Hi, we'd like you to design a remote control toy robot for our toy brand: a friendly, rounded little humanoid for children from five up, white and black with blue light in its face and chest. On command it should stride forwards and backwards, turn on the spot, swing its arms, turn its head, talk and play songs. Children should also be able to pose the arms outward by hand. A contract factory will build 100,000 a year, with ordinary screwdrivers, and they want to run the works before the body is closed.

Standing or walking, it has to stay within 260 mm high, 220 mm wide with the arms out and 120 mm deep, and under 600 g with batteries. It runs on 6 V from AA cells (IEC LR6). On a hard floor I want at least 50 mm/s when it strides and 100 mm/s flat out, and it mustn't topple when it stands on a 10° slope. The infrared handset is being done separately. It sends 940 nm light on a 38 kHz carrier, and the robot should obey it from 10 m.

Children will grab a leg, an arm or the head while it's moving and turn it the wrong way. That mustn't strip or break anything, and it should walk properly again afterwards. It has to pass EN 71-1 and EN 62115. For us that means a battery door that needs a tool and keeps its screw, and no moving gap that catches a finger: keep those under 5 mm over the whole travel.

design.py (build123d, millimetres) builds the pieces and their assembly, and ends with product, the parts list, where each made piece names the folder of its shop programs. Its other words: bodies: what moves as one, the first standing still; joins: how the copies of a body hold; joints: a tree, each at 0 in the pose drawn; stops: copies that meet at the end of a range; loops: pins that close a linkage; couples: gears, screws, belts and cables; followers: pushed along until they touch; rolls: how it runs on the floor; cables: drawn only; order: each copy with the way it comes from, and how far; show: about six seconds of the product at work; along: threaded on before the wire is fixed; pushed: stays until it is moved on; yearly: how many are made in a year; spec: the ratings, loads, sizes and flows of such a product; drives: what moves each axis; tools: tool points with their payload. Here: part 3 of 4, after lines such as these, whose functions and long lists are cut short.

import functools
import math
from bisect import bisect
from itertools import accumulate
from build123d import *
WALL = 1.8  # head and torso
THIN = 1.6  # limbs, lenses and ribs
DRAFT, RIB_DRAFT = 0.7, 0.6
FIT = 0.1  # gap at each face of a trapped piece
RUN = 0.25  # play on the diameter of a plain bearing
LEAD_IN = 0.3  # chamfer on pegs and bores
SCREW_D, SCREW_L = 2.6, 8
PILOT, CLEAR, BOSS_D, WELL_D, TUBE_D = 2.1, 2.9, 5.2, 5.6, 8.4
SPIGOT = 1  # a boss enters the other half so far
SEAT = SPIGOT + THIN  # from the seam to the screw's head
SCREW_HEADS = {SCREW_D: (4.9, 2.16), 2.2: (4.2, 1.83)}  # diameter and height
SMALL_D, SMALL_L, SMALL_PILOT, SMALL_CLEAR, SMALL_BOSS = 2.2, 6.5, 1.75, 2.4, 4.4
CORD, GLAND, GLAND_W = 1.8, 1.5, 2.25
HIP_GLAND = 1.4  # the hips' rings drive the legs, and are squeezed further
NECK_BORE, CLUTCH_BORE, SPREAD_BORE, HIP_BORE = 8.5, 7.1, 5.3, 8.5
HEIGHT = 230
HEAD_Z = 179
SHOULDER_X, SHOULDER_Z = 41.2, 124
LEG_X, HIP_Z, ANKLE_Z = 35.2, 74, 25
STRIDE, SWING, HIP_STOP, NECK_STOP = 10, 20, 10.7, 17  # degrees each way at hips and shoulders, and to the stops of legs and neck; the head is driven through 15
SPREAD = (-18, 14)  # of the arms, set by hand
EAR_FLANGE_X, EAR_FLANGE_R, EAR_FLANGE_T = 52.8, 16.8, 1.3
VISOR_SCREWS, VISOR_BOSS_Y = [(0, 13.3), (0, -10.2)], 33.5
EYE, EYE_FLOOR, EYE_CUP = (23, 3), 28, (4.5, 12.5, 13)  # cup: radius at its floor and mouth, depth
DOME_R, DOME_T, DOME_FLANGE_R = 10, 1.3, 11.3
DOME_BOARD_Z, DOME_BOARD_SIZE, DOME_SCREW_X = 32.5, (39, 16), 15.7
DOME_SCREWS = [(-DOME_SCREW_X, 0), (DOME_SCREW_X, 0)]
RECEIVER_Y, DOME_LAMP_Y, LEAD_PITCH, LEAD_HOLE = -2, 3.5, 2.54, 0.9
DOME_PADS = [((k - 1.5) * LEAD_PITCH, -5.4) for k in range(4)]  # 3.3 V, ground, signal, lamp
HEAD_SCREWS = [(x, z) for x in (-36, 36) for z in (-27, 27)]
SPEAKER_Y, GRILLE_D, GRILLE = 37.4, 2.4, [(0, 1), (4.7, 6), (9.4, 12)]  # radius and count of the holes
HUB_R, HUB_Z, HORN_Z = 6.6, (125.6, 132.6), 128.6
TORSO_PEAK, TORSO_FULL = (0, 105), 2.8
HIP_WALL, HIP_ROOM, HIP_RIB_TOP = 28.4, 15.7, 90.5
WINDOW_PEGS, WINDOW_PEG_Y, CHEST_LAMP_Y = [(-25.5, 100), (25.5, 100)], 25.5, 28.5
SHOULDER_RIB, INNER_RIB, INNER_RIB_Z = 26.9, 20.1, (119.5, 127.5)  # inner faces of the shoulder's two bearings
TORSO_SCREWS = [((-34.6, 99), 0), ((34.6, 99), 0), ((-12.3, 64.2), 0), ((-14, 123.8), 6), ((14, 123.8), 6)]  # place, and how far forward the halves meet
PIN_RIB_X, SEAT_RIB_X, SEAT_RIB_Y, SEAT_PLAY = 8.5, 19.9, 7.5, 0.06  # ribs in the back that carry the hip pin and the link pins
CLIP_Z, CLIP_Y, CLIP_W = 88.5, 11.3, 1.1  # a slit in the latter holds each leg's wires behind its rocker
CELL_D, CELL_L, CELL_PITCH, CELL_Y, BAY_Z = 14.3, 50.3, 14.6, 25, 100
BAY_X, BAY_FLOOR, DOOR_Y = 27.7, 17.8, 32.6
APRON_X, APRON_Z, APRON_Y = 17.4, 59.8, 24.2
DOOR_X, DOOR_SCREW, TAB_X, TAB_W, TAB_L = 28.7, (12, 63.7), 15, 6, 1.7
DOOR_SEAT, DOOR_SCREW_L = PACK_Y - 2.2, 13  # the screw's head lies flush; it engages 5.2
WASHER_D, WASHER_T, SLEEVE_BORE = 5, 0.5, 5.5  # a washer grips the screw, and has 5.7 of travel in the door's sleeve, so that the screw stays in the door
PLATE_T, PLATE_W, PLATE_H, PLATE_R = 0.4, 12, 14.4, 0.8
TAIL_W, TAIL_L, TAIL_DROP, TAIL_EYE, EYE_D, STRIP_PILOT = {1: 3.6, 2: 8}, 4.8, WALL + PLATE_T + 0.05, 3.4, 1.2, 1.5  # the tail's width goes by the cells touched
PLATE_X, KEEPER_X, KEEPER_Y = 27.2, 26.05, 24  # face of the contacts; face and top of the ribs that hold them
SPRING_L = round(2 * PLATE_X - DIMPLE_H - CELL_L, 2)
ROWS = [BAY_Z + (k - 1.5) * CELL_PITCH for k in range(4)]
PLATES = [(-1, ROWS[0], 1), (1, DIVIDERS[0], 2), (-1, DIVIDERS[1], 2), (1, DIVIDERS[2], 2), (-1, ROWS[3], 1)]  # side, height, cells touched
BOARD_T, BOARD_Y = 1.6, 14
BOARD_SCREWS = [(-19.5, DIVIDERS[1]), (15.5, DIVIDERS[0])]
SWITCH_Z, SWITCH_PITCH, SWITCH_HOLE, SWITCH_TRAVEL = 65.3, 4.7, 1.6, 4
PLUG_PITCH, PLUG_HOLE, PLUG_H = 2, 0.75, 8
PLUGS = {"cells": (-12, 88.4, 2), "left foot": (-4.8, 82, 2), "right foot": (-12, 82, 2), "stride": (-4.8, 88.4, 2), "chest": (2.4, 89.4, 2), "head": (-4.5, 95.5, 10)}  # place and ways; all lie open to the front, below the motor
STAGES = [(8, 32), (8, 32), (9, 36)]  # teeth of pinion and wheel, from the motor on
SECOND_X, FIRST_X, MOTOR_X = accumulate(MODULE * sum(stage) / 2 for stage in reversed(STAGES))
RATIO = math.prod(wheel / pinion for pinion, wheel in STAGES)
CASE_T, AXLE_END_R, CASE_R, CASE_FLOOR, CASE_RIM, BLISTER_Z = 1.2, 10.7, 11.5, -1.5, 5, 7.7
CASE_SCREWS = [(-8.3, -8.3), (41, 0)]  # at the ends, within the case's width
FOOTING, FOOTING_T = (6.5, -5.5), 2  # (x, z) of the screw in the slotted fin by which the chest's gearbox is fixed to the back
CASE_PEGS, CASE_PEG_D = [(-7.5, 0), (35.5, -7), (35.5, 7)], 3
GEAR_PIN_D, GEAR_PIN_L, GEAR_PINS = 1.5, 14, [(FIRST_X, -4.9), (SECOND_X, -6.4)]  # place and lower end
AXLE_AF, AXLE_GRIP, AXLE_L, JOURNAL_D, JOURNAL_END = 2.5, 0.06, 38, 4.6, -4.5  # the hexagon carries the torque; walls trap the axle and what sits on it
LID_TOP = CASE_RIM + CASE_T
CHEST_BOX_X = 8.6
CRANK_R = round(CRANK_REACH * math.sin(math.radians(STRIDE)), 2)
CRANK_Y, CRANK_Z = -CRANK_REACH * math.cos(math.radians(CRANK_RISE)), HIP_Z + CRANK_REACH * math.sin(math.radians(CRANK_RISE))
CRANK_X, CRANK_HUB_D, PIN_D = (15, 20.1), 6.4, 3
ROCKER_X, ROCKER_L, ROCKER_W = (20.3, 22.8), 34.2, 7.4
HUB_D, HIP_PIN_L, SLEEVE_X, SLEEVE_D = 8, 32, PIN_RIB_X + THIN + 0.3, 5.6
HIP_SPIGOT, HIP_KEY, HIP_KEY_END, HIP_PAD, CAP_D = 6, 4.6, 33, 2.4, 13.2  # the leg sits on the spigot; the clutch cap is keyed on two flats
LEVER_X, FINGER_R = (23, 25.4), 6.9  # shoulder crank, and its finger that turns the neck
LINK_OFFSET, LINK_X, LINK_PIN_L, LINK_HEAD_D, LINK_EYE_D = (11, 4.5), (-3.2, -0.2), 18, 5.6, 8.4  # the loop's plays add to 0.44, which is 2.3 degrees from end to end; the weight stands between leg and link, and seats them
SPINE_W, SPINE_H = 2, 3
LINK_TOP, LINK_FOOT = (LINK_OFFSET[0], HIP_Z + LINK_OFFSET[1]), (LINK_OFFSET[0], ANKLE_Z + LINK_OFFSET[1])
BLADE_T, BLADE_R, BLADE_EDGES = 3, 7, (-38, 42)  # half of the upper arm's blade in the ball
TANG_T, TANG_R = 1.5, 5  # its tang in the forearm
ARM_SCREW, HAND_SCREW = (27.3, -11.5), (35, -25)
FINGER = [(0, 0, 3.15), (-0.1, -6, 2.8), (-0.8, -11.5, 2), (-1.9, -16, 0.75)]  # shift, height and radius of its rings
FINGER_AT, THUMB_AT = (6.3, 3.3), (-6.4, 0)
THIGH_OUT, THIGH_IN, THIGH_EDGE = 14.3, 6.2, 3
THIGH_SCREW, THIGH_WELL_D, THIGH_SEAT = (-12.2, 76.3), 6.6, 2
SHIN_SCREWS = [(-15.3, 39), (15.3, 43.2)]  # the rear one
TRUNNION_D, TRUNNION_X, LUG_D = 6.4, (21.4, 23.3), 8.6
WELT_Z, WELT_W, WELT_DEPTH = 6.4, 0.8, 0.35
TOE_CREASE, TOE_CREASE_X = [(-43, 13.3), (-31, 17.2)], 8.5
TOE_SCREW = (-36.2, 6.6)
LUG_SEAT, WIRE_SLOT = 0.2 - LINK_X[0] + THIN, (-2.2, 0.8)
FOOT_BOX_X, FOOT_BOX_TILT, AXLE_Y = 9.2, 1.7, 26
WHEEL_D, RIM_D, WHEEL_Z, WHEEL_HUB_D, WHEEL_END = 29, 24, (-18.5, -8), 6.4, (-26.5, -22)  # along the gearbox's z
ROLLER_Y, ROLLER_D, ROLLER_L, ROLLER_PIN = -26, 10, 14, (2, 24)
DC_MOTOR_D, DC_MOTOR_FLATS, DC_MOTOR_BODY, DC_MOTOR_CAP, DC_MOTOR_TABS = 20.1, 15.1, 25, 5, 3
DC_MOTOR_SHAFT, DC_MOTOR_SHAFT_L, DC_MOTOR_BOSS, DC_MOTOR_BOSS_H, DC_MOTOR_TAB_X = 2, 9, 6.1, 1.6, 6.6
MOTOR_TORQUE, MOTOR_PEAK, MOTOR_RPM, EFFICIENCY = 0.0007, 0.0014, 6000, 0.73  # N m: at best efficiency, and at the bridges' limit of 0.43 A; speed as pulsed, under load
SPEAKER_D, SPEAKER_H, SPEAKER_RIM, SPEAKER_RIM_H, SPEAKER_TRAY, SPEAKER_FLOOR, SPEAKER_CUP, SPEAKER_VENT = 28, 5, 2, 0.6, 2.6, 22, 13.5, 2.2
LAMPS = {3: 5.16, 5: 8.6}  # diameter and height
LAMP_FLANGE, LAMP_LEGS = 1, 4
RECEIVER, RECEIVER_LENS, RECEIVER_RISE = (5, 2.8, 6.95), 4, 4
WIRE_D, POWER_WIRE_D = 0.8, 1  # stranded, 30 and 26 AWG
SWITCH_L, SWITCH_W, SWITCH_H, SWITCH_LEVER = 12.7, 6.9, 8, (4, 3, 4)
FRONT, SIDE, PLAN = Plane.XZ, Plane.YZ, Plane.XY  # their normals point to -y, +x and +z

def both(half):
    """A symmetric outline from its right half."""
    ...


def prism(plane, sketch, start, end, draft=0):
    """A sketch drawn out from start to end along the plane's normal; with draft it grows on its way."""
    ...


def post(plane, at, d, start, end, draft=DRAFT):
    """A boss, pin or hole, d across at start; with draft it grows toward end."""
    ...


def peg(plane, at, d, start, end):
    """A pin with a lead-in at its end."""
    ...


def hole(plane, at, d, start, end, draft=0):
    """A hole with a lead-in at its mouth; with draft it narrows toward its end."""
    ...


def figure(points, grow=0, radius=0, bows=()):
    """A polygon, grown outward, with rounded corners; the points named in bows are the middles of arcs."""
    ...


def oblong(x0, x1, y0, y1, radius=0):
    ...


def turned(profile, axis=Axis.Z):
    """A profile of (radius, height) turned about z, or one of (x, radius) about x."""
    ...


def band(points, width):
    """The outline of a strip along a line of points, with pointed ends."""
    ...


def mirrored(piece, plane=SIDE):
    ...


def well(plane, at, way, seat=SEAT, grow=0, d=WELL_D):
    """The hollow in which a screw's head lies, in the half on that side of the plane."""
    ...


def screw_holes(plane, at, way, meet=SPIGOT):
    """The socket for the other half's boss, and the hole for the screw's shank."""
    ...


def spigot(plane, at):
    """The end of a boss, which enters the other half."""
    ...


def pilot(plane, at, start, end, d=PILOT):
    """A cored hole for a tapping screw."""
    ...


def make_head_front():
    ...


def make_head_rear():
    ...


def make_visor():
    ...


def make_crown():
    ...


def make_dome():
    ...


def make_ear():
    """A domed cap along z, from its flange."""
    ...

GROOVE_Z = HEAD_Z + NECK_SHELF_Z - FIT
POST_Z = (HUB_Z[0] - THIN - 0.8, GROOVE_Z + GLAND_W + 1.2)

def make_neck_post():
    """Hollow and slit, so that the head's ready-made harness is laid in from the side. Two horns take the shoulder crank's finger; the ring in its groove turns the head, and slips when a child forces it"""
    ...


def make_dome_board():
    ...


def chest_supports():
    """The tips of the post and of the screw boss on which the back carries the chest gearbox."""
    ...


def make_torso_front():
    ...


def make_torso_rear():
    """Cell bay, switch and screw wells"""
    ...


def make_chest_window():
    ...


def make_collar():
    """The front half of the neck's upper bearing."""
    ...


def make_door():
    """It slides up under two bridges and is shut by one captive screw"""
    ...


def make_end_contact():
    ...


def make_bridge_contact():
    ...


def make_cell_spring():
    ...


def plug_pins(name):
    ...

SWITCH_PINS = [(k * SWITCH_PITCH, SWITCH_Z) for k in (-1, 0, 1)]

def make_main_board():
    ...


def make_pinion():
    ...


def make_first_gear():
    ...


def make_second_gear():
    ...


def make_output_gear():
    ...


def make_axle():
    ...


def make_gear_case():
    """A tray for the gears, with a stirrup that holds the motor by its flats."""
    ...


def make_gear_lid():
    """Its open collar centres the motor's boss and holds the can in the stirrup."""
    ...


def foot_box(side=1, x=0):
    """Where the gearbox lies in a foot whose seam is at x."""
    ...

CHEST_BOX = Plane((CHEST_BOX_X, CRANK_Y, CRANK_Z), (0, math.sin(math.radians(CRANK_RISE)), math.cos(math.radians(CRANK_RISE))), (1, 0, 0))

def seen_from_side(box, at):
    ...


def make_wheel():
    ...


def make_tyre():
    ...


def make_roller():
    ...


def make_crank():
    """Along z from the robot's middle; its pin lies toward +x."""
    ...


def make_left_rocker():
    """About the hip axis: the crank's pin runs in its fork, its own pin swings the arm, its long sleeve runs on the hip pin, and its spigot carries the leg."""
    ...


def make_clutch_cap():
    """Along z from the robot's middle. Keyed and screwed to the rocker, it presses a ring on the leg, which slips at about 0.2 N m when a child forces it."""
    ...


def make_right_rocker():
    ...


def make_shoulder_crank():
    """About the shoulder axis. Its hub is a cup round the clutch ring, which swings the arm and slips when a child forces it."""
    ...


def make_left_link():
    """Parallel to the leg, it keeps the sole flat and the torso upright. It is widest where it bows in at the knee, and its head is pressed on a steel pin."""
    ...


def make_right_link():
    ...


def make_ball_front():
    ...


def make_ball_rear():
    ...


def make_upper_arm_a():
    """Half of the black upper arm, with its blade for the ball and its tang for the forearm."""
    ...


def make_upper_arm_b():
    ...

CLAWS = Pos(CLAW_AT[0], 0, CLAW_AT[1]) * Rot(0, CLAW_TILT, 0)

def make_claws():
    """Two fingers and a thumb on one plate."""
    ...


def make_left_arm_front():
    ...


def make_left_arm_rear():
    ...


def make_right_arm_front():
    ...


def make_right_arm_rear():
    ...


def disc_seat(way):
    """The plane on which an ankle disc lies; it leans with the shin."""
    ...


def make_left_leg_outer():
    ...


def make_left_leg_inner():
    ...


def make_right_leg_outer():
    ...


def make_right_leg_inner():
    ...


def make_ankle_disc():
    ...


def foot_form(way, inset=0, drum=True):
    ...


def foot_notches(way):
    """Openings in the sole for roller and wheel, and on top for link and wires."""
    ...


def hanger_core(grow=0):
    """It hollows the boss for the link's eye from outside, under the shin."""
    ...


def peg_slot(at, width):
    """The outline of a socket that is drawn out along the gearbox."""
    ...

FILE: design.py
def foot_shell(way):
    box = foot_box()
    near_peg, *far_pegs = [seen_from_side(box, (*at, 0)) for at in CASE_PEGS]
    mouth, floor = FOOT_BOX_X + LID_TOP + 0.05, FOOT_BOX_X + BLISTER_Z + CASE_T + 0.2  # of their sockets
    axle, motor, roller = seen_from_side(box, (0, 0, 0)), seen_from_side(box, (MOTOR_X, 0, 0)), (ROLLER_Y, ROLLER_D / 2)
    with BuildPart() as room:
        add(foot_form(way, THIN))
        add(post(SIDE, TOE_SCREW, BOSS_D if way > 0 else TUBE_D, -way, way * 25), mode=Mode.SUBTRACT)
        y, z = LINK_FOOT  # the boss for the link's eye hangs from the cuff's top
        wide = BOSS_D + 1.2 if way > 0 else TUBE_D
        hanger = figure([(y - wide / 2, z), (y, z - wide / 2 + 0.4 * (way > 0)), (y + wide / 2, z), (y + wide / 2, z + 8), (y - wide / 2, z + 8)], bows=[(y, z - wide / 2 + 0.4 * (way > 0))])
        add(prism(SIDE, hanger, -1 if way > 0 else LINK_X[0] - 0.2, way * 25, RIB_DRAFT), mode=Mode.SUBTRACT)
        add(post(SIDE, roller, 4.4, way * (ROLLER_L / 2 + 0.2), way * 25), mode=Mode.SUBTRACT)
        if way > 0:  # a rib from the toe's boss to the sole, and sockets for the gearbox's pegs
            add(prism(SIDE, oblong(TOE_SCREW[0] - 2, TOE_SCREW[0] + 2, 0, TOE_SCREW[1]), -1, 25, RIB_DRAFT), mode=Mode.SUBTRACT)
            add([post(SIDE, near_peg, CASE_PEG_D + 2.4, mouth, 25), *(prism(SIDE, peg_slot(at, CASE_PEG_D + 2.4), mouth, 25, DRAFT) for at in far_pegs)], mode=Mode.SUBTRACT)
        else:  # bearing for the wheel's hub, and a ring behind the motor
            add(post(SIDE, axle, WHEEL_HUB_D + 2, FOOT_BOX_X + WHEEL_END[1] - 0.2, -25), mode=Mode.SUBTRACT)
            add(post(SIDE, motor, DC_MOTOR_BOSS + 3.2, FOOT_BOX_X - DC_MOTOR_BODY - CASE_T - 0.1, -25), mode=Mode.SUBTRACT)
    with BuildPart() as shell:
        add(foot_form(way))
        under = foot_form(way, WELT_DEPTH, False)
        for line, start in (([(-50, WELT_Z), (50, WELT_Z)], -0.2), (TOE_CREASE, TOE_CREASE_X)):
            add(prism(SIDE, figure(band(line, WELT_W)), way * start, way * 25, DRAFT) - under, mode=Mode.SUBTRACT)
        add(post(SIDE, (0, ANKLE_Z), LUG_D + 0.5, 0, way * TRUNNION_X[0], -DRAFT))
        add(peg(SIDE, (0, ANKLE_Z), TRUNNION_D, way * TRUNNION_X[0], way * TRUNNION_X[1]))
        add(room.part, mode=Mode.SUBTRACT)
        add(foot_notches(way), mode=Mode.SUBTRACT)
        add(post(SIDE, (0, ANKLE_Z), TRUNNION_D - 2 * THIN, way * (TRUNNION_X[1] - THIN), 0, RIB_DRAFT), mode=Mode.SUBTRACT)
        add(hole(SIDE, roller, ROLLER_PIN[0] + 0.12, way * (ROLLER_L / 2 + 0.2), way * (ROLLER_PIN[1] / 2 + 0.2), RIB_DRAFT), mode=Mode.SUBTRACT)
        if way > 0:
            add([spigot(SIDE, TOE_SCREW), peg(SIDE, LINK_FOOT, BOSS_D, 0, LINK_X[0] - 0.2)])
            add([pilot(SIDE, TOE_SCREW, -SPIGOT, 11), pilot(SIDE, LINK_FOOT, LINK_X[0] - 0.2, 6.5), hanger_core()], mode=Mode.SUBTRACT)
            add(hole(SIDE, near_peg, CASE_PEG_D + FIT, mouth, floor), mode=Mode.SUBTRACT)
            for slot in (peg_slot(at, CASE_PEG_D + RUN) for at in far_pegs):
                add([prism(SIDE, slot, floor, mouth + LEAD_IN), prism(SIDE, slot, mouth + LEAD_IN, mouth - 0.1, 45)], mode=Mode.SUBTRACT)
        else:
            add([well(SIDE, TOE_SCREW, -1), *screw_holes(SIDE, TOE_SCREW, -1)], mode=Mode.SUBTRACT)
            add([well(SIDE, LINK_FOOT, -1, LUG_SEAT), post(SIDE, LINK_FOOT, CLEAR, 0, -10, 0)], mode=Mode.SUBTRACT)
            add(hole(SIDE, axle, WHEEL_HUB_D - 1.2 + RUN, FOOT_BOX_X + WHEEL_END[1] - 0.2, -AXLE_L / 2 - 0.3, RIB_DRAFT), mode=Mode.SUBTRACT)
            add(post(SIDE, motor, DC_MOTOR_BOSS + 0.6, -10, -AXLE_L / 2, 0), mode=Mode.SUBTRACT)
    return shell.part


@functools.cache
def make_left_foot_outer():
    return foot_shell(1)


@functools.cache
def make_left_foot_inner():
    return foot_shell(-1)


@functools.cache
def make_right_foot_outer():
    return mirrored(make_left_foot_outer())


@functools.cache
def make_right_foot_inner():
    return mirrored(make_left_foot_inner())


# Bought pieces


@functools.cache
def make_screw(d, length):
    """A pan-head tapping screw with a cross recess."""
    head, high = SCREW_HEADS[d]
    with BuildPart() as screw:
        add(turned([(0, -length), (0.1 * d, -length), (d / 2, 0.8 * d - length), (d / 2, 0), (head / 2, 0), (head / 2, 0.58 * high), (head / 3, high), (0, high)]))
        with BuildSketch(PLAN.offset(high)):
            Rectangle(d, d / 4)
            Rectangle(d / 4, d)
        extrude(amount=-high / 2, mode=Mode.SUBTRACT)
    return screw.part


@functools.cache
def make_pin(d, length):
    with BuildPart() as pin:
        Cylinder(d / 2, length, align=(Align.CENTER, Align.CENTER, Align.MIN))
        chamfer(pin.edges().filter_by(GeomType.CIRCLE), d / 10)
    return pin.part


@functools.cache
def make_ring(bore):
    with BuildPart() as ring:
        Torus((bore + CORD) / 2, CORD / 2)
    return ring.part


@functools.cache
def make_washer():
    """As it sits on the door screw's thread, which it grips."""
    return turned([(SCREW_D / 2, 0), (WASHER_D / 2, 0), (WASHER_D / 2, WASHER_T), (SCREW_D / 2, WASHER_T)])


@functools.cache
def make_cell():
    r, can, nub = CELL_D / 2, CELL_L - 1.2, 2.55
    return turned([(0, 0), (r - 0.4, 0), (r, 0.5), (r, can - 0.5), (r - 0.4, can), (nub, can), (nub, CELL_L), (0, CELL_L)])


@functools.cache
def make_lamp(d):
    with BuildPart() as lamp:
        add(post(PLAN, (0, 0), d, 0, LAMPS[d], 0))
        fillet(lamp.edges().group_by(Axis.Z)[-1], d / 2 - 0.15)
        add(post(PLAN, (0, 0), d + 0.8, 0, LAMP_FLANGE, 0))
        with BuildSketch():
            with GridLocations(LEAD_PITCH, 0, 2, 1):
                Rectangle(0.46, 0.5)
        extrude(amount=-LAMP_LEGS)
    return lamp.part


@functools.cache
def make_receiver():
    """It stands on its three legs, with its lens to the front."""
    with BuildPart() as receiver:
        with Locations((0, 0, RECEIVER_RISE + RECEIVER[2] / 2)):
            Box(*RECEIVER)
        add(post(FRONT, (0, RECEIVER_RISE + RECEIVER[2] / 2), RECEIVER_LENS, 0, (RECEIVER[1] + RECEIVER_LENS) / 2, 0))
        fillet(receiver.edges().group_by(Axis.Y)[0], 1.8)
        with BuildSketch(FRONT):
            for k in (-1, 0, 1):
                leg = [(k * LEAD_PITCH, -BOARD_T - 1), (k * LEAD_PITCH, RECEIVER_RISE - 1), (k * (LEAD_PITCH - 0.7), RECEIVER_RISE)]
                add(figure([*((x + 0.25, z) for x, z in leg), *((x - 0.25, z) for x, z in reversed(leg))]))
        extrude(amount=0.2, both=True)
    return receiver.part


@functools.cache
def make_plug(ways):
    """A JST PH socket with its keyed plug in it; the two are drawn as one piece"""
    wide = (ways - 1) * PLUG_PITCH
    with BuildPart() as plug:
        add(prism(PLAN, oblong(-wide / 2 - 1.95, wide / 2 + 1.95, -2.25, 2.25), 0, 6))
        add(prism(PLAN, oblong(-wide / 2 - 1.5, wide / 2 + 1.5, -1.5, 1.5), 6, PLUG_H))
        with BuildSketch():
            with GridLocations(PLUG_PITCH, 0, ways, 1):
                Rectangle(0.5, 0.5)
        extrude(amount=-BOARD_T - 1.2)
    return plug.part


def motor_can(d, top, length):
    with BuildSketch(PLAN.offset(top)) as outline:
        Circle(d / 2)
        Rectangle(d + 1, DC_MOTOR_FLATS + d - DC_MOTOR_D, mode=Mode.INTERSECT)
    return extrude(outline.sketch, -length, mode=Mode.PRIVATE)


@functools.cache
def make_motor():
    top = Align.CENTER, Align.CENTER, Align.MAX
    with BuildPart() as motor:
        add(motor_can(DC_MOTOR_D, 0, DC_MOTOR_BODY - DC_MOTOR_CAP))
        fillet(motor.faces().sort_by(Axis.Z)[-1].edges(), 0.9)
        add(motor_can(DC_MOTOR_D - 1, DC_MOTOR_CAP - DC_MOTOR_BODY, DC_MOTOR_CAP))
        Cylinder(DC_MOTOR_BOSS / 2, DC_MOTOR_BOSS_H, align=(Align.CENTER, Align.CENTER, Align.MIN))
        Cylinder(DC_MOTOR_SHAFT / 2 + 0.02, 2 * DC_MOTOR_BOSS_H + 2, mode=Mode.SUBTRACT)
        with Locations((0, 0, -DC_MOTOR_BODY)):
            Cylinder(DC_MOTOR_BOSS / 2, DC_MOTOR_TABS / 2, align=top)  # rear bearing
            with GridLocations(2 * DC_MOTOR_TAB_X, 0, 2, 1):
                Box(0.4, 2, DC_MOTOR_TABS, align=top)  # terminals
    return motor.part


@functools.cache
def make_motor_shaft():
    with BuildPart() as shaft:
        add(post(PLAN, (0, 0), DC_MOTOR_SHAFT, -DC_MOTOR_BOSS_H - 0.9, DC_MOTOR_SHAFT_L, 0))
        chamfer(shaft.edges().group_by(Axis.Z)[-1], 0.2)
    return shaft.part


def make_speaker_basket():
    a, b, g = SPEAKER_D / 2 - SPEAKER_RIM - 0.8, SPEAKER_FLOOR / 2, -SPEAKER_RIM_H
    with BuildPart() as basket:
        add(turned([(0, -SPEAKER_TRAY), (b - 0.4, -SPEAKER_TRAY), (a, g), (SPEAKER_D / 2, g), (SPEAKER_D / 2, g - 0.5), (a + 0.5, g - 0.5), (b + 0.4, -SPEAKER_TRAY - 0.5), (0, -SPEAKER_TRAY - 0.5)]))
        with PolarLocations((SPEAKER_CUP + SPEAKER_FLOOR) / 4, 6):
            Cylinder(SPEAKER_VENT / 2, 100, mode=Mode.SUBTRACT)
        add(post(PLAN, (0, 0), SPEAKER_CUP, -SPEAKER_H, -SPEAKER_TRAY, 0))  # the magnet in its cup
        fillet(basket.edges().group_by(Axis.Z)[0], 0.5)
    return basket.part


def make_speaker_cone():
    a, g, c, low = SPEAKER_D / 2 - SPEAKER_RIM - 0.02, -SPEAKER_RIM_H, SPEAKER_CUP * 0.36, 0.6 - SPEAKER_TRAY
    film = [(0, low + c / 4), (c / 2, low + c / 5), (c, low), (a - 2.8, g), (a, g)]
    return turned([*film, *((r, z + 0.25) for r, z in reversed(film))])


def make_speaker_gasket():
    outer, inner = SPEAKER_D / 2, SPEAKER_D / 2 - SPEAKER_RIM
    return turned([(inner, 0), (outer, 0), (outer, -SPEAKER_RIM_H), (inner, -SPEAKER_RIM_H)])


SPEAKER_PADS = [(s * SPEAKER_CUP / 10, -(SPEAKER_FLOOR + SPEAKER_CUP) / 4, -SPEAKER_TRAY - 1.3) for s in (-1, 1)]


def make_speaker_terminals():
    _, y, z = SPEAKER_PADS[0]
    with BuildPart() as terminals:
        with Locations((0, y, z + 0.5)):
            Box(SPEAKER_CUP * 0.38, (SPEAKER_FLOOR - SPEAKER_CUP) / 2 - 0.6, 0.6)
        add([post(PLAN, (x, y), 2.1, z, z + 0.2, 0) for x, _, _ in SPEAKER_PADS])
    return terminals.part


def make_switch_body():
    with BuildPart() as body:
        with Locations((0, 0, SWITCH_H / 2)):
            Box(SWITCH_L - 0.4, SWITCH_W - 0.4, SWITCH_H)
        with Locations((0, 0, SWITCH_H / 2 + 0.4)):
            Box(SWITCH_L, SWITCH_W, SWITCH_H - 0.8)  # steel frame
        with Locations((0, 0, SWITCH_H)):
            Box(SWITCH_LEVER[0] + SWITCH_TRAVEL + 0.2, SWITCH_LEVER[1] + 0.2, 2, mode=Mode.SUBTRACT)
        with Locations(*((x, 0, -1.2) for x, _ in SWITCH_PINS)):
            Box(1.2, 0.4, 4)
    return body.part


def make_switch_lever():
    long, wide, high = SWITCH_LEVER
    with BuildPart() as lever:
        with Locations((-SWITCH_TRAVEL / 2, 0, SWITCH_H - 0.95)):
            Box(long, wide, high + 0.95, align=(Align.CENTER, Align.CENTER, Align.MIN))
    return lever.part


# Places; copies 1 are the robot's left (+x), copies 2 its right, and gearbox 3 is in the chest

SIDES = {"left": 1, "right": -1}
X, Y, Z = Vector(1, 0, 0), Vector(0, 1, 0), Vector(0, 0, 1)


def facing(at, normal, x_dir=None):
    return Location(Plane(at, x_dir=x_dir, z_dir=normal))


def seated(plane, at, seat, way):
    """A screw whose head lies on that side of its seat."""
    return facing(plane.from_local_coords((*at, seat)), plane.z_dir * way)


HEAD = Pos(0, 0, HEAD_Z)
SHOULDERS = [Pos(s * SHOULDER_X, 0, SHOULDER_Z) for s in (1, -1)]
ARMS = [SHOULDERS[0], SHOULDERS[1] * Rot(0, 0, 180)]
BALLS = [SHOULDERS[0], SHOULDERS[1] * Rot(0, 180, 0)]
LEGS = [Pos(s * LEG_X, 0, 0) for s in (1, -1)]
BOXES = [foot_box(1, LEG_X), foot_box(-1, -LEG_X), CHEST_BOX]
GEARBOXES = [Location(box) for box in BOXES]
MOTORS = [box * Pos(MOTOR_X, 0, 0) * Rot(0, 0, 90) for box in GEARBOXES]
CRANK_WAY = Vector(0, CRANK_Y, CRANK_Z - HIP_Z).normalized()
CRANKS = [facing((0, CRANK_Y, CRANK_Z), X * s, CRANK_WAY * s) for s in (1, -1)]
DOME_BOARD = HEAD * Pos(0, 0, DOME_BOARD_Z)
SPEAKER = HEAD * facing((0, SPEAKER_Y, 0), Y, -X)
EYES = [HEAD * facing((x, WALL + LAMP_FLANGE - EYE_FLOOR, z), -Y, X) for x, z in both([EYE])]
CHEST_LAMP = facing((0, LAMP_FLANGE - CHEST_LAMP_Y, TORSO_PEAK[1]), -Y, X)
BOARD = facing((0, BOARD_Y, 0), -Y, X)
SWITCH = facing((0, BOARD_Y, SWITCH_Z), Y, X)
CELL_WAYS = [(-1) ** k for k in range(len(ROWS))]  # where the plus end points

CONTACTS = [facing((side * (PLATE_X + PLATE_T), BAY_FLOOR, z), X * -side, Z * side) for side, z, _ in PLATES]
SPRINGS = [facing((-way * PLATE_X, CELL_Y, z), X * way) for way, z in zip(CELL_WAYS, ROWS)]


def leg_screws(*screws):
    """Screws across each leg: (place, seat, side of the head), as on the left."""
    return [facing((s * (LEG_X + seat), *at), X * s * way) for s in (1, -1) for at, seat, way in screws]


if __name__ == "__main__":
    screw, small_screw = make_screw(SCREW_D, SCREW_L), make_screw(SMALL_D, SMALL_L)
    assembly = Compound(children=[
        Location() * make_torso_front(),  # Torso front-1
        Location() * make_torso_rear(),  # Torso rear-1
        *[seated(FRONT, at, ahead - SEAT, -1) * screw for at, ahead in TORSO_SCREWS],  # Torso screw
        Location() * make_chest_window(),  # Chest window-1
        Location() * make_collar(),  # Collar-1
        CHEST_LAMP * make_lamp(3),  # Chest lamp-1
        Location() * make_door(),  # Cell door-1
        seated(FRONT, DOOR_SCREW, -DOOR_SEAT, -1) * make_screw(SCREW_D, DOOR_SCREW_L),  # Door screw-1
        seated(FRONT, DOOR_SCREW, -APRON_Y, -1) * make_washer(),  # Door washer-1
        *[place * make_end_contact() for place in CONTACTS[::4]],  # End contact
        *[place * make_bridge_contact() for place in CONTACTS[1:4]],  # Bridge contact
        *[place * make_cell_spring() for place in SPRINGS],  # Cell spring
        *[place * Pos(0, 0, SPRING_L) * make_cell() for place in SPRINGS],  # Cell
        BOARD * make_main_board(),  # Main board-1
        *[seated(FRONT, at, BOARD_T - BOARD_Y, 1) * small_screw for at in BOARD_SCREWS],  # Board screw
        *[BOARD * Pos(x, z, BOARD_T) * make_plug(ways) for x, z, ways in PLUGS.values() if ways == 2],  # Plug
        BOARD * Pos(*PLUGS["head"][:2], BOARD_T) * make_plug(PLUGS["head"][2]),  # Head plug-1
        SWITCH * make_switch_body(),  # Switch body-1
        SWITCH * make_switch_lever(),  # Switch lever-1
        Location() * make_neck_post(),  # Neck post-1
        Pos(0, 0, GROOVE_Z + CORD / 2 + 0.05) * make_ring(NECK_BORE),  # Neck ring-1
        HEAD * make_head_front(),  # Head front-1
        HEAD * make_head_rear(),  # Head rear-1
        *[HEAD * seated(FRONT, at, -SEAT, -1) * screw for at in HEAD_SCREWS],  # Head screw
        HEAD * make_visor(),  # Visor-1
        *[HEAD * seated(FRONT, at, VISOR_BOSS_Y - WALL, -1) * small_screw for at in VISOR_SCREWS],  # Visor screw
        *[place * make_lamp(5) for place in EYES],  # Eye lamp
        *[HEAD * facing((s * EAR_FLANGE_X, 0, 0), X * s) * make_ear() for s in (1, -1)],  # Ear
        HEAD * make_crown(),  # Crown-1
        Pos(0, 0, HEIGHT - DOME_R) * make_dome(),  # Dome-1
        DOME_BOARD * make_dome_board(),  # Dome board-1
        *[DOME_BOARD * seated(PLAN, at, 0, -1) * small_screw for at in DOME_SCREWS],  # Dome screw
        DOME_BOARD * Pos(0, RECEIVER_Y, BOARD_T) * make_receiver(),  # Receiver-1
        DOME_BOARD * Pos(0, DOME_LAMP_Y, BOARD_T) * make_lamp(3),  # Dome lamp-1
        SPEAKER * make_speaker_basket(),  # Speaker basket-1
        SPEAKER * make_speaker_cone(),  # Speaker cone-1
        SPEAKER * make_speaker_gasket(),  # Speaker gasket-1
        SPEAKER * make_speaker_terminals(),  # Speaker terminals-1
        *[box * make_gear_case() for box in GEARBOXES],  # Gear case
        *[box * make_gear_lid() for box in GEARBOXES],  # Gear lid
        *[box * Pos(*at, LID_TOP) * small_screw for box in GEARBOXES for at in CASE_SCREWS],  # Gearbox screw
        facing(chest_supports()[1] - Y * FOOTING_T, -Y) * small_screw,  # Footing screw-1
        *[place * make_motor() for place in MOTORS],  # Motor
        *[place * make_motor_shaft() for place in MOTORS],  # Motor shaft
        *[box * Pos(MOTOR_X, 0, 0) * make_pinion() for box in GEARBOXES],  # Pinion
        *[box * Pos(x, 0, end) * make_pin(GEAR_PIN_D, GEAR_PIN_L) for box in GEARBOXES for x, end in GEAR_PINS],  # Gear pin
        *[box * Pos(FIRST_X, 0, 0) * make_first_gear() for box in GEARBOXES],  # First gear
        *[box * Pos(SECOND_X, 0, 0) * make_second_gear() for box in GEARBOXES],  # Second gear
        *[box * make_output_gear() for box in GEARBOXES],  # Output gear
        *[box * Pos(0, 0, -x) * make_axle() for box, x in zip(GEARBOXES, (FOOT_BOX_X, FOOT_BOX_X, CHEST_BOX_X))],  # Axle
        *[box * make_wheel() for box in GEARBOXES[:2]],  # Wheel
        *[box * make_tyre() for box in GEARBOXES[:2]],  # Tyre
        *[leg * facing((0, ROLLER_Y, ROLLER_D / 2), X) * make_roller() for leg in LEGS],  # Roller
        *[leg * facing((-ROLLER_PIN[1] / 2, ROLLER_Y, ROLLER_D / 2), X) * make_pin(*ROLLER_PIN) for leg in LEGS],  # Roller pin
        *[place * make_crank() for place in CRANKS],  # Crank
        facing((-HIP_PIN_L / 2, 0, HIP_Z), X) * make_pin(PIN_D, HIP_PIN_L),  # Hip pin-1
        Pos(0, 0, HIP_Z) * make_left_rocker(),  # Left rocker-1
        Pos(0, 0, HIP_Z) * make_right_rocker(),  # Right rocker-1
        LEGS[0] * make_left_link(),  # Left link-1
        LEGS[1] * make_right_link(),  # Right link-1
        *[facing((s * (LEG_X + LINK_X[1] + SPINE_H - 0.3), *LINK_TOP), -X * s) * make_pin(PIN_D, LINK_PIN_L) for s in (1, -1)],  # Link pin
        LEGS[0] * make_left_leg_outer(),  # Left leg outer-1
        LEGS[0] * make_left_leg_inner(),  # Left leg inner-1
        LEGS[1] * make_right_leg_outer(),  # Right leg outer-1
        LEGS[1] * make_right_leg_inner(),  # Right leg inner-1
        *[facing((s * (LEG_X - THIGH_IN + HIP_PAD + HIP_GLAND / 2), 0, HIP_Z), X) * make_ring(HIP_BORE) for s in (1, -1)],  # Hip ring
        *[facing((0, 0, HIP_Z), X * s, Y) * make_clutch_cap() for s in (1, -1)],  # Clutch cap
        *[place * screw for place in leg_screws(((0, HIP_Z), HIP_KEY_END + THIN - LEG_X, 1))],  # Hip screw
        *[place * small_screw for place in leg_screws((THIGH_SCREW, THIGH_SEAT, 1))],  # Thigh screw
        *[place * screw for place in leg_screws(*((at, -SEAT, -1) for at in SHIN_SCREWS))],  # Shin screw
        *[leg * Location(disc_seat(way)) * make_ankle_disc() for leg in LEGS for way in (1, -1)],  # Ankle disc
        LEGS[0] * make_left_foot_outer(),  # Left foot outer-1
        LEGS[0] * make_left_foot_inner(),  # Left foot inner-1
        LEGS[1] * make_right_foot_outer(),  # Right foot outer-1
        LEGS[1] * make_right_foot_inner(),  # Right foot inner-1
        *[place * screw for place in leg_screws((TOE_SCREW, -SEAT, -1), (LINK_FOOT, -LUG_SEAT, -1))],  # Foot screw
        *[Pos(0, 0, SHOULDER_Z) * Rot(0, 0, turn) * make_shoulder_crank() for turn in (0, 180)],  # Shoulder crank
        *[facing((s * (LEVER_X[1] + FIT - GLAND_W / 2), 0, SHOULDER_Z), X) * make_ring(CLUTCH_BORE) for s in (1, -1)],  # Clutch ring
        *[place * make_ball_front() for place in BALLS],  # Ball front
        *[place * make_ball_rear() for place in BALLS],  # Ball rear
        *[place * seated(FRONT, (0, 0), -BLADE_T - THIN, -1) * screw for place in SHOULDERS],  # Pinch screw
        *[place * seated(FRONT, (0, 0), way * (BLADE_T + FIT - GLAND / 2), 1) * make_ring(SPREAD_BORE) for place in SHOULDERS for way in (1, -1)],  # Spread ring
        *[place * make_upper_arm_a() for place in ARMS],  # Upper arm A
        *[place * make_upper_arm_b() for place in ARMS],  # Upper arm B
        *[place * CLAWS * make_claws() for place in ARMS],  # Claws
        SHOULDERS[0] * make_left_arm_front(),  # Left arm front-1
        SHOULDERS[0] * make_left_arm_rear(),  # Left arm rear-1
        SHOULDERS[1] * make_right_arm_front(),  # Right arm front-1
        SHOULDERS[1] * make_right_arm_rear(),  # Right arm rear-1
        *[place * seated(FRONT, (s * x, z), -seat, -1) * screw for place, s in zip(SHOULDERS, (1, -1)) for (x, z), seat in ((ARM_SCREW, TANG_T + THIN), (HAND_SCREW, SEAT))],  # Arm screw
    ])


# The product


def copies(name, *numbers):
    return [f"{name}-{k}" for k in numbers or (1,)]


def xyz(point):
    return [round(v, 3) for v in Vector(point)]


def made(finish, material, *names, **more):
    return {name: {"folder": name.lower().replace(" ", "_"), "material": material, "finish": finish, **more} for name in names}


def bought(what, *names, **more):
    return {name: {"bought": what, **more} for name in names}


def hinge(name, on, moves, at, axis=X, **more):
    return {"name": name, "type": "hinge", "on": on, "moves": moves, "at": xyz(at), "axis": xyz(axis), **more}


def put(names, way=None, travel=30):
    return {"put": [names] if isinstance(names, str) else names, **({"from": xyz(way), "travel": travel} if way else {})}


def swung_in(name):
    """An arm's fork is slid on its rocker's pin, and the arm is then swung about that pin into its bearings."""
    return {**put(name, Z.rotate(Axis.X, 70), 60), "turn": {"at": [0, 0, HIP_Z + ROCKER_L], "axis": xyz(X), "angle": 70}}


def group(name, *steps):
    return {"group": name, "steps": list(steps)}


def spot(place, *at):
    return (place * Pos(*at)).position


def wire(d, colour, *runs):
    """A wire through its points, given as runs of (body, point, point, ...)."""
    points = [(body, Vector(p)) for body, *spots in runs for p in spots]
    ways = [(b - a).normalized() for (_, a), (_, b) in zip(points, points[1:])]
    return {"d": d, "finish": f"{colour} plastic", "through": [[body, xyz(p), xyz((u + v).normalized())] for (body, p), u, v in zip(points, ways[:1] + ways, ways + ways[-1:])]}


DRIVES = [("left wheel", "left foot"), ("right wheel", "right foot"), ("stride", "torso")]  # the joint of each gearbox, and what carries it
TRAIN = [("second gear", "Second gear", SECOND_X), ("first gear", "First gear", FIRST_X), ("rotor", "Pinion", MOTOR_X)]  # from the axle back
MOTOR_NAME, SPEAKER_NAME, SWITCH_NAME = "small brushed DC motor 130, 6 V, 12500 rpm, knurled shaft, 100 nF inside", "small loudspeaker 28 x 5, 8 ohm, 0.5 W", "slide switch SPDT, 12.7 x 6.9, 4 mm travel, lever 4"
SPEAKER_PARTS = ["Speaker basket-1", "Speaker cone-1", "Speaker gasket-1", "Speaker terminals-1"]


def gearbox(k):
    """The copies of a gearbox that stand still in what carries it."""
    return [f"Gear case-{k}", f"Gear lid-{k}", f"Motor-{k}", *copies("Gear pin", 2 * k - 1, 2 * k), *copies("Gearbox screw", 2 * k - 1, 2 * k)]


def limb_bodies(k, side):
    name, pair = side.capitalize(), (2 * k - 1, 2 * k)
    return {
        f"{side} leg": [f"{name} rocker-1", f"{name} leg outer-1", f"{name} leg inner-1", f"Hip ring-{k}", f"Clutch cap-{k}", f"Hip screw-{k}", f"Thigh screw-{k}", *copies("Shin screw", *pair), *copies("Ankle disc", *pair)],
        f"{side} link": [f"{name} link-1", f"Link pin-{k}"],
        f"{side} foot": [f"{name} foot outer-1", f"{name} foot inner-1", f"Roller pin-{k}", *copies("Foot screw", *pair), *gearbox(k)],
        f"{side} wheel": [f"Wheel-{k}", f"Tyre-{k}", f"Axle-{k}", f"Output gear-{k}"],
        f"{side} roller": [f"Roller-{k}"],
        f"{side} shoulder": [f"Ball front-{k}", f"Ball rear-{k}", f"Pinch screw-{k}", f"Clutch ring-{k}", f"Shoulder crank-{k}"],
        f"{side} arm": [f"{name} arm front-1", f"{name} arm rear-1", f"Upper arm A-{k}", f"Upper arm B-{k}", f"Claws-{k}", *copies("Arm screw", *pair), *copies("Spread ring", *pair)],
    }


def limb_joints(k, side, s):
    x = s * LEG_X
    return [
        hinge(f"{side} hip", "torso", f"{side} leg", (s * HIP_WALL, 0, HIP_Z), range=[-STRIDE, STRIDE]),
        hinge(f"{side} link", "torso", f"{side} link", (s * HIP_WALL, *LINK_TOP), range=[-STRIDE, STRIDE]),
        hinge(f"{side} ankle", f"{side} leg", f"{side} foot", (x, 0, ANKLE_Z), range=[-STRIDE, STRIDE]),
        hinge(f"{side} wheel", f"{side} foot", f"{side} wheel", (x, AXLE_Y, WHEEL_D / 2)),
        hinge(f"{side} roller", f"{side} foot", f"{side} roller", (x, ROLLER_Y, ROLLER_D / 2)),
        hinge(f"{side} shoulder", "torso", f"{side} shoulder", (s * SHOULDER_RIB, 0, SHOULDER_Z), range=[-SWING, SWING]),
        hinge(f"{side} spread", f"{side} shoulder", f"{side} arm", (s * SHOULDER_X, 0, SHOULDER_Z), -Y * s, range=list(SPREAD), holds_by=[f"Spread ring-{2 * k}", f"Ball rear-{k}"]),
    ]


def limb_loops(side, s):
    crank_pin = Vector(s * ROCKER_X[0], CRANK_Y, CRANK_Z) + CRANK_WAY * s * CRANK_R
    return [
        {"between": [f"{side} leg", "stride"], "type": "slot", "at": xyz(crank_pin), "axis": xyz(X), "along": xyz(CRANK_WAY)},
        {"between": [f"{side} shoulder", f"{side} leg"], "type": "slot", "at": [s * LEVER_X[0], 0, HIP_Z + ROCKER_L], "axis": xyz(X), "along": xyz(Z)},
        {"between": [f"{side} link", f"{side} foot"], "at": [s * (LEG_X + LINK_X[0]), *LINK_FOOT], "axis": xyz(X)},
    ]


def gear_couples(k, joint):
    names = [(joint, "Output gear"), *((f"{joint} {name}", piece) for name, piece, _ in TRAIN)]
    return [{"follows": fast, "drive": slow, "ratio": -wheel / pinion, "between": [f"{small}-{k}", f"{large}-{k}"]} for (slow, large), (fast, small), (pinion, wheel) in zip(names, names[1:], reversed(STAGES))]


def gearbox_steps(k):
    up = BOXES[k - 1].z_dir
    return [
        group(f"motor {k}", put([f"Motor-{k}", f"Motor shaft-{k}"]), put(f"Pinion-{k}", up, 12)),
        group(f"gearbox {k}", put(f"Gear case-{k}"), put(f"@motor {k}", up, 40), put(copies("Gear pin", 2 * k - 1, 2 * k), up, 15), put(f"Output gear-{k}", up, 18), put(f"Second gear-{k}", up, 15), put(f"First gear-{k}", up, 15),
              put(f"Gear lid-{k}", up, 15), put(copies("Gearbox screw", 2 * k - 1, 2 * k), up, 15), put(f"Axle-{k}", -up, 45),
              *([put("Crank-1", up, 15), put("Crank-2", -up, 15)] if k == 3 else [put(f"@wheel {k}", -up, 30)])),
    ]


def limb_steps(k, side, s):
    name, out, pair = side.capitalize(), X * s, (2 * k - 1, 2 * k)
    front, rear = "AB" if s > 0 else "BA"
    return [
        group(f"wheel {k}", put(f"Wheel-{k}"), put(f"Tyre-{k}", out, 18)),
        *gearbox_steps(k),
        group(f"{side} link", put(f"{name} link-1"), put(f"Link pin-{k}", -out, 10)),
        group(f"{side} foot", put(f"{name} foot outer-1"), put(f"@gearbox {k}", -out, 45), put(f"Roller pin-{k}", -out, 45), put(f"Roller-{k}", -out, 30), put(f"@{side} link", -out, 25), put(f"{name} foot inner-1", -out, 30), put(copies("Foot screw", *pair), -out, 35)),
        group(f"{side} leg", put(f"{name} leg inner-1"), put(f"{name} rocker-1", -out, 30), put(f"Hip ring-{k}", out, 15), put(f"Clutch cap-{k}", out, 15), put(f"Hip screw-{k}", out, 15), put(f"@{side} foot", out, 35), put(f"{name} leg outer-1", out, 30),
              put(f"Thigh screw-{k}", out, 30), put(copies("Shin screw", *pair), -out, 35), put(f"Ankle disc-{pair[s < 0]}", Vector(s * DISC_WAY.X, 0, DISC_WAY.Z), 10), put(f"Ankle disc-{pair[s > 0]}", Vector(-s * DISC_WAY.X, 0, DISC_WAY.Z), 10)),
        group(f"{side} arm", put(f"{name} arm front-1"), put(f"Upper arm {front}-{k}", Y, 15), put(f"Upper arm {rear}-{k}", Y, 15), put(f"Claws-{k}", Y, 20), put(f"{name} arm rear-1", Y, 20), put(copies("Arm screw", *pair), Y, 25),
              put(f"Spread ring-{pair[0]}", -Y, 20), put(f"Spread ring-{pair[1]}", Y, 20), put(f"Ball front-{k}", -Y, 20), put(f"Ball rear-{k}", Y, 20), put(f"Pinch screw-{k}", Y, 25),
              put(f"Clutch ring-{k}", -out, 15), put(f"Shoulder crank-{k}", -out, 15)),
    ]


def plug_tops(name):
    return [Vector(x, BOARD_Y - BOARD_T - PLUG_H, z) for x, z in plug_pins(name)]


def lamp_legs(place):
    return [spot(place, s * LEAD_PITCH / 2, 0, -LAMP_LEGS) for s in (-1, 1)]


def motor_tabs(k):
    """The two terminals, the lower one first."""
    return sorted((spot(MOTORS[k - 1], s * DC_MOTOR_TAB_X, 0, -DC_MOTOR_BODY - DC_MOTOR_TABS / 2) for s in (1, -1)), key=lambda tab: tab.Z)


def leg_wires(k, side, s):
    """From the plug to the clip behind the rocker, over the hip wall in a free bow, in at the thigh's seam, down the leg with a slack loop in the shin, and in at the top of the foot."""
    at = lambda x, y, z: Vector(s * x, y, z)
    wires = []
    for n, (colour, top, tab) in enumerate(zip(("black", "red"), plug_tops(f"{side} foot")[::s], motor_tabs(k))):
        y, d = 1.05 * n - 2, 1.05 * n
        if s > 0:  # across, under the gearbox's boss
            inside = [top + Vector(0.6, -3 + d, -0.5), (-0.8, 1.2 + d, 79.6), (4, 4.5 + d, 79.4), (10, 7 + d, 81), (14.5, 8.2 + d, 86.8)]
        else:
            inside = [top + Vector(-0.8, -3 + d, 0.3), (-15.6, 1 + d, 83), (-17.2, 4.6 + d, 85.2), (-17.6, 7.8 + d, 87.6)]
        down = [at(LEG_X - 11, 2.4, 25), at(LEG_X - 13.5, 5.4, 18), at(LEG_X - 15.5, 5.4, 9.8), at(LEG_X - 17.4, 2, 8.2)] if n == 0 else [at(LEG_X - 11, -0.8, 27), at(LEG_X - 15.6, -1.8, 25.6)]
        wires.append(wire(POWER_WIRE_D, colour,
                          ("torso", top, *inside, at(SEAT_RIB_X - 0.8, CLIP_Y - 1.7 + d, CLIP_Z), at(SEAT_RIB_X + THIN + 1, CLIP_Y - 1.7 + d, CLIP_Z), at(25.3, 8.6 + d, 91.3), at(29.5, 6.5 + d, 93.2)),
                          (f"{side} leg", at(LEG_X - 2.2, 3.9 + d, 91), at(LEG_X - 1.2, 3.7 + d, 87.5), at(LEG_X + 2.5, y + 2.5, 82.5), at(LEG_X + 6, y - 2, 72), at(LEG_X + 3.5, y - 2, 58), at(LEG_X + 6, y - 3, 51), at(LEG_X + 10, y - 4, 46), at(LEG_X + 7, y - 3, 41), at(LEG_X + 0.5, y, 39)),
                          (f"{side} foot", at(LEG_X - 1.3, y + 0.8, 35), at(LEG_X - 1.8, y + 0.8, 31), at(LEG_X - 6, y + 0.8, 28), *down, tab + Y)))
    return wires


def head_wires():
    """Ten wires rise behind the chest's motor and side by side through the neck post, and bow, for slack, to the speaker, the dome board and the two eyes; all are soldered on the bench."""
    ends = [(spot(SPEAKER, *pad), -Y) for pad in SPEAKER_PADS] + [(spot(DOME_BOARD, *pad, 0), -Z) for pad in DOME_PADS]
    ends += [(leg, Y) for eye in EYES[::-1] for leg in lamp_legs(eye)]
    colours = ["white", "white", "red", "black", "yellow", "blue", "blue", "black", "blue", "black"]
    wires = []
    for n, (colour, top, (end, way)) in enumerate(zip(colours, plug_tops("head"), ends)):
        ring = Vector(-1.7, 0, 0).rotate(Axis.Z, 36 * (n // 2 + 0.5) * (-1) ** n)
        flat = lambda share, y, z: (top.X + share * (2.4 * ring.X - top.X), y + share * ring.Y, z)
        loop = [end + Vector(22, -14, -14), end + Vector(24, -20, 8), end + Vector(8, -16, 9)] if way.Y < 0 else []  # the rear shell lies beside the front until the head is shut
        wires.append(wire(WIRE_D, colour, ("torso", top, top + Vector(0, -2.6, 0.7), flat(0.1, 1, 99.3), flat(0.3, 4.6, 103.5), flat(0.7, 7, 109), flat(1, 5.8, 116), ring * 1.3 + Vector(0, 1.2, 120.3), ring + Z * POST_Z[0]),
                          ("head", ring + Z * POST_Z[1], ring * 2 + Z * (POST_Z[1] + 8), *(loop or [ring * 4 + Y * -way.Y * 6 + Z * (POST_Z[1] + 24), end + way * 12 + Z * (way.Z - 1)]), end + way * 4, end)))
    return wires


def torso_wires():
    """From the cells, to the chest's motor and to its lamp. The lamp's lead is 115 long, so that it is plugged in with the front shell lying by; its two turns lie below the motor."""
    minus, plus = (spot(place, 0, -TAIL_DROP, TAIL_EYE) for place in CONTACTS[::4])
    cells, stride, tabs = plug_tops("cells"), plug_tops("stride"), motor_tabs(3)
    turns = lambda n: [(-6.5 + 6.5 * math.cos(a), -12 - 0.85 * n - 0.62 * a, 89 + 6.5 * math.sin(a)) for a in (k * math.pi / 3 for k in range(12))]
    return [
        wire(POWER_WIRE_D, "black", ("torso", minus, minus + Vector(0.6, -1.6, 2), (-23.6, 13.6, 86), (-22.8, 12, 92.4), (-19, 9.5, 94), (-17.2, 4, 91.5), (-15.6, 0.9, 89.4), cells[0] + Vector(-0.5, -2.6, 0), cells[0])),
        wire(POWER_WIRE_D, "red", ("torso", plus, plus + Vector(0.6, -3.6, -1.6), (-21.8, 10.4, 116.8), (-17.8, 8.6, 110), (-17.4, 7.5, 101), (-17.4, 3.5, 95.5), (-15.4, -0.4, 92), (-12.4, -0.8, 89.6), cells[1] + Vector(0, -2.6, 0), cells[1])),
        wire(POWER_WIRE_D, "black", ("torso", stride[0], stride[0] - Y * 4, (-8, -4.5, 89), (-13, -6.5, 90.5), (-17.6, -5, 95), (-18.7, -2.2, 100.5), tabs[0] - Z)),
        wire(POWER_WIRE_D, "red", ("torso", stride[1], stride[1] - Y * 5, (-6.8, -6.2, 89), (-12.5, -8.5, 90.5), (-17.6, -10, 95), (-18.7, -13, 102), tabs[1] - Z)),
        *(wire(WIRE_D, colour, ("torso", top, top - Y * 5, (n - 0.6, -7.5, 87.4), *turns(n), (leg.X - 1, -18.6 - n, 96), (leg.X, -19.6, 101.5), leg + Vector(0, 1.8, -0.5), leg)) for n, (colour, top, leg) in enumerate(zip(("blue", "black"), plug_tops("chest"), lamp_legs(CHEST_LAMP)))),
    ]


DISC_WAY = disc_seat(1).z_dir
LIMBS = [(k, side, s) for k, (side, s) in enumerate(SIDES.items(), 1)]

product = {
    "name": "Infrared walking toy robot",
    "yearly": 100000,
    "pieces": {
        **made("white plastic", "ABS", "Torso front", "Torso rear", "Cell door", "Head front", "Head rear", "Ball front", "Ball rear", "Left arm front", "Left arm rear", "Right arm front", "Right arm rear"),
        **made("white plastic", "ABS", "Left leg outer", "Left leg inner", "Right leg outer", "Right leg inner"),
        **made("black plastic", "ABS", "Crown", "Ear", "Collar", "Upper arm A", "Upper arm B", "Claws", "Ankle disc", "Left foot outer", "Left foot inner", "Right foot outer", "Right foot inner"),
        **made("#0046d2 clear", "PC", "Visor"),
        **made("#0a50d0 translucent plastic", "PC", "Chest window", "Dome"),
        **made("white plastic", "acetal (POM)", "First gear", "Output gear", "Wheel", "Roller", "Crank", "Shoulder crank", "Clutch cap"),
        **made("steel", "sintered steel MIM-4605", "Left link", "Right link"),
        **made("ivory plastic", "PA6", "Gear case", "Gear lid", "Pinion", "Second gear", "Left rocker", "Right rocker", "Neck post"),
        **made("black rubber", "TPE", "Tyre"),
        **made("steel", "free-cutting steel 11SMnPb30", "Axle"),
        **made("nickel", "steel DC01", "End contact", "Bridge contact", set=True),
        **made("nickel", "spring steel", "Cell spring"),
        **made("green plastic", "FR4", "Main board", "Dome board"),
        **bought(f"TAPPING {SCREW_D}x{SCREW_L}", "Torso screw", "Head screw", "Hip screw", "Shin screw", "Foot screw", "Pinch screw", "Arm screw"),
        **bought(f"TAPPING {SCREW_D}x{DOOR_SCREW_L}", "Door screw"),
        **bought(f"TAPPING {SMALL_D}x{SMALL_L}", "Board screw", "Visor screw", "Dome screw", "Gearbox screw", "Footing screw", "Thigh screw"),
        **bought(f"nylon retaining washer {WASHER_D} x {WASHER_T} for a {SCREW_D} screw", "Door washer", material="PA6", finish="white plastic", grams=0.01),
        **{name: {"bought": f"ORING {bore}x{CORD}"} for name, bore in (("Neck ring", NECK_BORE), ("Clutch ring", CLUTCH_BORE), ("Spread ring", SPREAD_BORE), ("Hip ring", HIP_BORE))},
        **bought(f"ISO2338 {GEAR_PIN_D}x{GEAR_PIN_L}", "Gear pin"),
        **bought("ISO2338 {}x{}".format(*ROLLER_PIN), "Roller pin"),
        **bought(f"ISO2338 {PIN_D}x{HIP_PIN_L}", "Hip pin"),
        **bought(f"hardened steel pin ISO 8734, {PIN_D} x {LINK_PIN_L}", "Link pin", material="steel", finish="steel", grams=0.99),
        **bought("CELL AA", "Cell", grams=23),
        **bought("LED 3", "Chest lamp", "Dome lamp", finish="#0046d2 clear"),
        **bought("LED 5", "Eye lamp", finish="#0046d2 clear"),
        **bought("infrared receiver TSOP38438, 38 kHz, 3.3 V", "Receiver", material="epoxy", finish="black plastic", grams=0.3),
        **bought("JST PH socket and plug, 2 ways, 2 A", "Plug", material="PA6", finish="white plastic", grams=0.2),
        **bought("JST PH socket and plug, 10 ways, 2 A", "Head plug", material="PA6", finish="white plastic", grams=0.8),
        **bought(MOTOR_NAME, "Motor", material="steel", finish="zinc steel", grams=16.6),
        **bought(MOTOR_NAME, "Motor shaft", material="steel", finish="steel", grams=0.27),
        **bought(SPEAKER_NAME, "Speaker basket", material="zinc steel", finish="zinc steel", grams=5.2),
        **bought(SPEAKER_NAME, "Speaker cone", material="paper or polyester film", finish="black", grams=0.16, flexible=True),
        **bought(SPEAKER_NAME, "Speaker gasket", material="grey board", finish="grey", grams=0.08),
        **bought(SPEAKER_NAME, "Speaker terminals", material="epoxy board with solder pads", finish="green", grams=0.03),
        **bought(SWITCH_NAME, "Switch body", material="zinc steel", finish="zinc steel", grams=1.54),
        **bought(SWITCH_NAME, "Switch lever", material="pom", finish="black plastic", grams=0.3),
    },
    "bodies": {
        "torso": ["Torso front-1", "Torso rear-1"],
        "switch": ["Switch lever-1"],
        "stride": ["Output gear-3", "Axle-3", "Crank-1", "Crank-2"],
        "head": ["Head front-1", "Head rear-1", "Neck post-1", "Neck ring-1", "Visor-1", "Crown-1", "Dome-1", "Dome board-1", "Receiver-1", "Dome lamp-1", *SPEAKER_PARTS, *copies("Head screw", 1, 2, 3, 4),
                 *(copy for name in ("Ear", "Eye lamp", "Visor screw", "Dome screw") for copy in copies(name, 1, 2))],
        **{body: members for k, side, _ in LIMBS for body, members in limb_bodies(k, side).items()},
        **{f"{joint} {name}": [f"{piece}-{k}", *[f"Motor shaft-{k}"] * (name == "rotor")] for k, (joint, _) in enumerate(DRIVES, 1) for name, piece, _ in TRAIN},
    },
    "joins": [
        *([f"{a}-{k}", f"{b}-{k}", "press"] for k in (1, 2, 3) for a, b in (("Pinion", "Motor shaft"), ("Output gear", "Axle"))),
        *([f"{a}-{k}", f"{b}-{k}", "press"] for k in (1, 2) for a, b in (("Wheel", "Axle"), ("Tyre", "Wheel"))),  # the tyre is stretched on
        *([f"Crank-{k}", "Axle-3", "press"] for k in (1, 2)),
        # Greased rings grip as slip clutches: they let go at about 0.05 N m, and the arms then turn all round, the head to its stops
        *([f"Clutch ring-{k}", f"{piece}-{k}", how] for k in (1, 2) for piece, how in (("Shoulder crank", "press"), ("Ball front", "clamp"), ("Ball rear", "clamp"))),
        *([f"{piece}-1", "Neck ring-1", how] for piece, how in (("Neck post", "press"), ("Head front", "clamp"), ("Head rear", "clamp"))),
        *([f"Link pin-{k}", f"{side.capitalize()} link-1", "press"] for k, side, _ in LIMBS),
        *([f"Ankle disc-{k}", f"{leg}-1", "glue"] for k, leg in enumerate(("Left leg outer", "Left leg inner", "Right leg inner", "Right leg outer"), 1)),
        *([f"{piece}-1", "Torso front-1", "glue"] for piece in ("Chest window", "Collar", "Chest lamp")),
        *([f"Eye lamp-{k}", "Head front-1", "glue"] for k in (1, 2)),
        ["Speaker gasket-1", "Head rear-1", "glue"],
        *([f"Cell spring-{k}", contact, "solder"] for k, contact in enumerate(("End contact-1", "Bridge contact-1", "Bridge contact-2", "Bridge contact-3"), 1)),
        *([piece, "Main board-1", "solder"] for piece in ("Switch body-1", "Head plug-1", *copies("Plug", 1, 2, 3, 4, 5))),
        *([piece, "Dome board-1", "solder"] for piece in ("Receiver-1", "Dome lamp-1")),
    ],
    "joints": [
        hinge("stride", "torso", "stride", CHEST_BOX.origin),
        *(joint for limb in LIMBS for joint in limb_joints(*limb)),
        *(hinge(f"{joint} {name}", body, f"{joint} {name}", spot(box, x, 0, 0)) for (joint, body), box in zip(DRIVES, GEARBOXES) for name, _, x in TRAIN),
        hinge("neck", "torso", "head", (0, 0, HUB_Z[1]), Z, range=[-NECK_STOP, NECK_STOP]),
        {"name": "switch", "type": "slide", "on": "torso", "moves": "switch", "at": xyz(spot(SWITCH, 0, 0, SWITCH_H / 2)), "axis": xyz(X), "range": [0, SWITCH_TRAVEL]},
    ],
    # The cranks' throw sets the ranges of hips, links, ankles and shoulders. A forced leg slips on its hip ring until its slot meets the link's pin, at HIP_STOP; the next stride sets it back there.
    "stops": [
        *({"joint": "neck", "at": end, "between": ["Head rear-1", "Torso rear-1"]} for end in (-NECK_STOP, NECK_STOP)),
        *({"joint": f"{side} spread", "at": end, "between": [f"Upper arm {'A' if s > 0 else 'B'}-{k}", f"Ball front-{k}"]} for k, side, s in LIMBS for end in SPREAD),
    ],
    "loops": [loop for _, side, s in LIMBS for loop in limb_loops(side, s)],
    "couples": [couple for k, (joint, _) in enumerate(DRIVES, 1) for couple in gear_couples(k, joint)],
    "followers": [{"joint": "neck", "between": ["Neck post-1", "Shoulder crank-1"], "pushed": True}],
    "drives": [{"joint": joint, "by": [f"Motor-{k}", f"Motor shaft-{k}"], "rated": round(MOTOR_TORQUE * RATIO * EFFICIENCY, 3), "peak": round(MOTOR_PEAK * RATIO * EFFICIENCY, 3), "speed": round(6 * MOTOR_RPM / RATIO)} for k, (joint, _) in enumerate(DRIVES, 1)],
    "tools": [{"on": f"Claws-{k}", "at": xyz(spot(place * CLAWS, FINGER_AT[0] + FINGER[-1][0], 0, FINGER[-1][1])), "payload_kg": 0} for k, place in enumerate(ARMS, 1)],  # the claws don't grip
    "rolls": {"along": xyz(-Y), "wheels": [[f"{side} {wheel}", f"{piece}-{k}"] for k, side, _ in LIMBS for wheel, piece in (("wheel", "Tyre"), ("roller", "Roller"))]},
    # Rails: 6 V from four AA cells, by the plug "cells", a resettable fuse of 1.5 A, a MOSFET against reversed cells and the slide switch, which stops everything; 1.7 A at most, with all motors stalled and sound on.
    # 3.3 V, 250 mA at most, from a regulator on the main board, for the controller, the voice chip, the stride sensor, the receiver and the lamps.
    # Foot motors: the two bridges of one DRV8833, by the plugs "left foot" and "right foot" and the leg wires. Chest motor: a second DRV8833, by the plug "stride". A shunt limits each motor to 0.43 A.
    # The stride sensor gives a pulse for each turn of the crank. By it the controller speeds each wheel up while its foot steps forward and slows it while it steps back, and parks the legs side by side. It starts and stops on a ramp of 0.3 s.
    # Speaker: the second DRV8833's other bridge, switched by the voice chip, through 22 ohms: 0.36 W at most. Receiver: an input of the controller. Lamps: a pin of the controller each, about 8 mA. All these by the plug "head", but the chest lamp by the plug "chest".
    "cables": [*torso_wires(), *head_wires(), *(lead for limb in LIMBS for lead in leg_wires(*limb))],
